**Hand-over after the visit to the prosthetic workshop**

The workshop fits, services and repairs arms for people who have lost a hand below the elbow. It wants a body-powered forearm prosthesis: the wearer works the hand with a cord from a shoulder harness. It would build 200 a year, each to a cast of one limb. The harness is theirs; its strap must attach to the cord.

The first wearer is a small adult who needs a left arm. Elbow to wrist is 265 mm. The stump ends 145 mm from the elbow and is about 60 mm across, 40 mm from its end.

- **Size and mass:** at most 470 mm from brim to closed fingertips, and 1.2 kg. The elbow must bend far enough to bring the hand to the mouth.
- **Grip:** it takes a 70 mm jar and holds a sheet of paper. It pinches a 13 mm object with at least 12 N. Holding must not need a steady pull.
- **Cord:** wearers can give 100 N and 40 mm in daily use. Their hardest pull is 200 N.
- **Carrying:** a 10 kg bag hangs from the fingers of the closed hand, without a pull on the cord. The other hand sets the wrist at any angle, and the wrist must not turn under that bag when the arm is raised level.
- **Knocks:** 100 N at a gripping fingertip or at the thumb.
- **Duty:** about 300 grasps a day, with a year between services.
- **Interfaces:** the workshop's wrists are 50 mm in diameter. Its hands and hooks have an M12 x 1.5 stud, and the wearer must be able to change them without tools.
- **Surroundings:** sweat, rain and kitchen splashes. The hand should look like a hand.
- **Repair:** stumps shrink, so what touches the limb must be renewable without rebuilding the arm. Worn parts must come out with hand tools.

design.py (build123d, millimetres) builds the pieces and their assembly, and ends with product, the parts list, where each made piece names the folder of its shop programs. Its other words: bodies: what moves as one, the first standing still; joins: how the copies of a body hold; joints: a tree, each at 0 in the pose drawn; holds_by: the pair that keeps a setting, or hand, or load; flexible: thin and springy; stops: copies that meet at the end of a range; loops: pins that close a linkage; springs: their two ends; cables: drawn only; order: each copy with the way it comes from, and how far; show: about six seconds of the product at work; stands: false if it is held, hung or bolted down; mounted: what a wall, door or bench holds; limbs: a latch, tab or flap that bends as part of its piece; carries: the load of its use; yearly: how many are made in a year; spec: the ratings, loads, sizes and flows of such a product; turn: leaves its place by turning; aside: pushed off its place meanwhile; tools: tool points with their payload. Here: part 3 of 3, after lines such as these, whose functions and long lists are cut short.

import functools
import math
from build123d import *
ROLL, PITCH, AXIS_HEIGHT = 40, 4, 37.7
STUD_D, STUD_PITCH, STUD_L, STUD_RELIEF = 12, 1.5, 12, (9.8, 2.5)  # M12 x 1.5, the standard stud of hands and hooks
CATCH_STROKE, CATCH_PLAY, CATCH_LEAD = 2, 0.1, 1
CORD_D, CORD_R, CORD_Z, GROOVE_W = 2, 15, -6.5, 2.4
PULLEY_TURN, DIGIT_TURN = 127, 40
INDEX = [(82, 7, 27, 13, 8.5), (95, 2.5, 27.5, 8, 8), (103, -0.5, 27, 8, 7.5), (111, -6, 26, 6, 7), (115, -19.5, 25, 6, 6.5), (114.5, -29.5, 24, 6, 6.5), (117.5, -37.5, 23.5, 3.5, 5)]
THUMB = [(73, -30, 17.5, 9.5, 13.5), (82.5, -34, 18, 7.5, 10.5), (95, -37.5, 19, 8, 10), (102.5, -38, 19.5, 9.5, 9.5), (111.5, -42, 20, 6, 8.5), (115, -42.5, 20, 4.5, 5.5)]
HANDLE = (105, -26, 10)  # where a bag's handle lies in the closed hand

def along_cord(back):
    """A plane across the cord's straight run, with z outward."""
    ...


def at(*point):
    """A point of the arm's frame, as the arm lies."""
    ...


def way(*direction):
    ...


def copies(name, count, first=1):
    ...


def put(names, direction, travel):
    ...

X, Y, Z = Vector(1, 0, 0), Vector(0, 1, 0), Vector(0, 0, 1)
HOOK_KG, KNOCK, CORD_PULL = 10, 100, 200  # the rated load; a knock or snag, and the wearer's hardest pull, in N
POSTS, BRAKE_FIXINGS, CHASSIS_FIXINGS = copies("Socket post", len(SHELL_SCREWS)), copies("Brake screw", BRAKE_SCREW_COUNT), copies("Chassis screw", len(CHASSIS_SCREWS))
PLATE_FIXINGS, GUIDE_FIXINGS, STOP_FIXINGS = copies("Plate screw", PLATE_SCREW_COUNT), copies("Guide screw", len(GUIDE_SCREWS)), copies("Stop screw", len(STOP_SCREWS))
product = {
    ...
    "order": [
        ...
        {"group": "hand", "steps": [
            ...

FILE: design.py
            put(CHASSIS_FIXINGS[2:], -X, 15),
            put(copies("Pin clip", 2), Y, 8),
            put("Spacer screw-1", Z, 12),  # the spring went in slack, and is now wound by the spindle's slot
            put("Inner hand-1", X, 130),
            put("Retaining ring-1", -X, 10),
            put("Hand plate-1", -X, 10),
            put(PLATE_FIXINGS, -X, 20),
            put("Glove-1", X, 135),
            {"group": "housing", "steps": [{"put": ["Cord housing-1"]}, put("Housing ferrule-1", -along_cord(0).z_dir, 10)]},
            put("@housing", along_cord(0).z_dir, 25),
            put("Cuff band-1", -X, 15),  # over the cuff's soft rolled edge
            put("Loop sleeve-1", Z, 20),  # threaded on the cord, and crimped once its length is set on the wearer
            put("Hand adapter-1", -X, 15),
        ]},
        {**put("@hand", X, 40), "aside": {part: [round(CATCH_STROKE * v, 3) for v in way(-Z)] for part in ("Catch-1", "Button-1")}},
    ],
    "show": [
        {"move": {"wrist": -ROLL}, "seconds": 0.7},
        {"move": {"pulley": PULLEY_TURN}, "seconds": 1.3},
        {"move": {"pulley": 0}, "seconds": 1},
        {"move": {"wrist": -130}, "seconds": 1},
        {"move": {"wrist": 0}, "seconds": 1.4},
        {"move": {"release": CATCH_STROKE}, "seconds": 0.3},
        {"move": {"release": 0}, "seconds": 0.3},
    ],
    "tools": [{"on": "Finger block-1", "at": at(*HANDLE), "payload_kg": HOOK_KG}],
    "carries": [{"on": ["Finger block-1"], "newtons": 9.8 * HOOK_KG, "way": way(X)}],  # a bag on the fingers of the hanging arm
    "spec": {
        "grams": 1200,
        "size": [426, None, None],
        "mates": [[part, f"M{STUD_D}x{STUD_PITCH}"] for part in ("Hand plate-1", "Hand adapter-1")],
        "work": [{"drive": "pulley", "by": "arm", "out": "fingers", "travel": 39}],
        "loads": [{"on": "Finger block-1", "newtons": 9.8 * HOOK_KG, "way": way(X), "at": at(*HANDLE)},
                  *[{"on": "Finger block-1", "newtons": KNOCK, "way": way(side), "at": at(*INDEX[-2][:3])} for side in (X, -Z)],
                  {"on": "Thumb-1", "newtons": KNOCK, "way": way(-Y), "at": at(*THUMB[3][:3])},
                  {"joint": "pulley", "newton_metres": CORD_PULL * CORD_R / 1000}],
    },
    "stands": False,
    "mounted": ["Inner socket-1"],  # on the wearer's stump
}
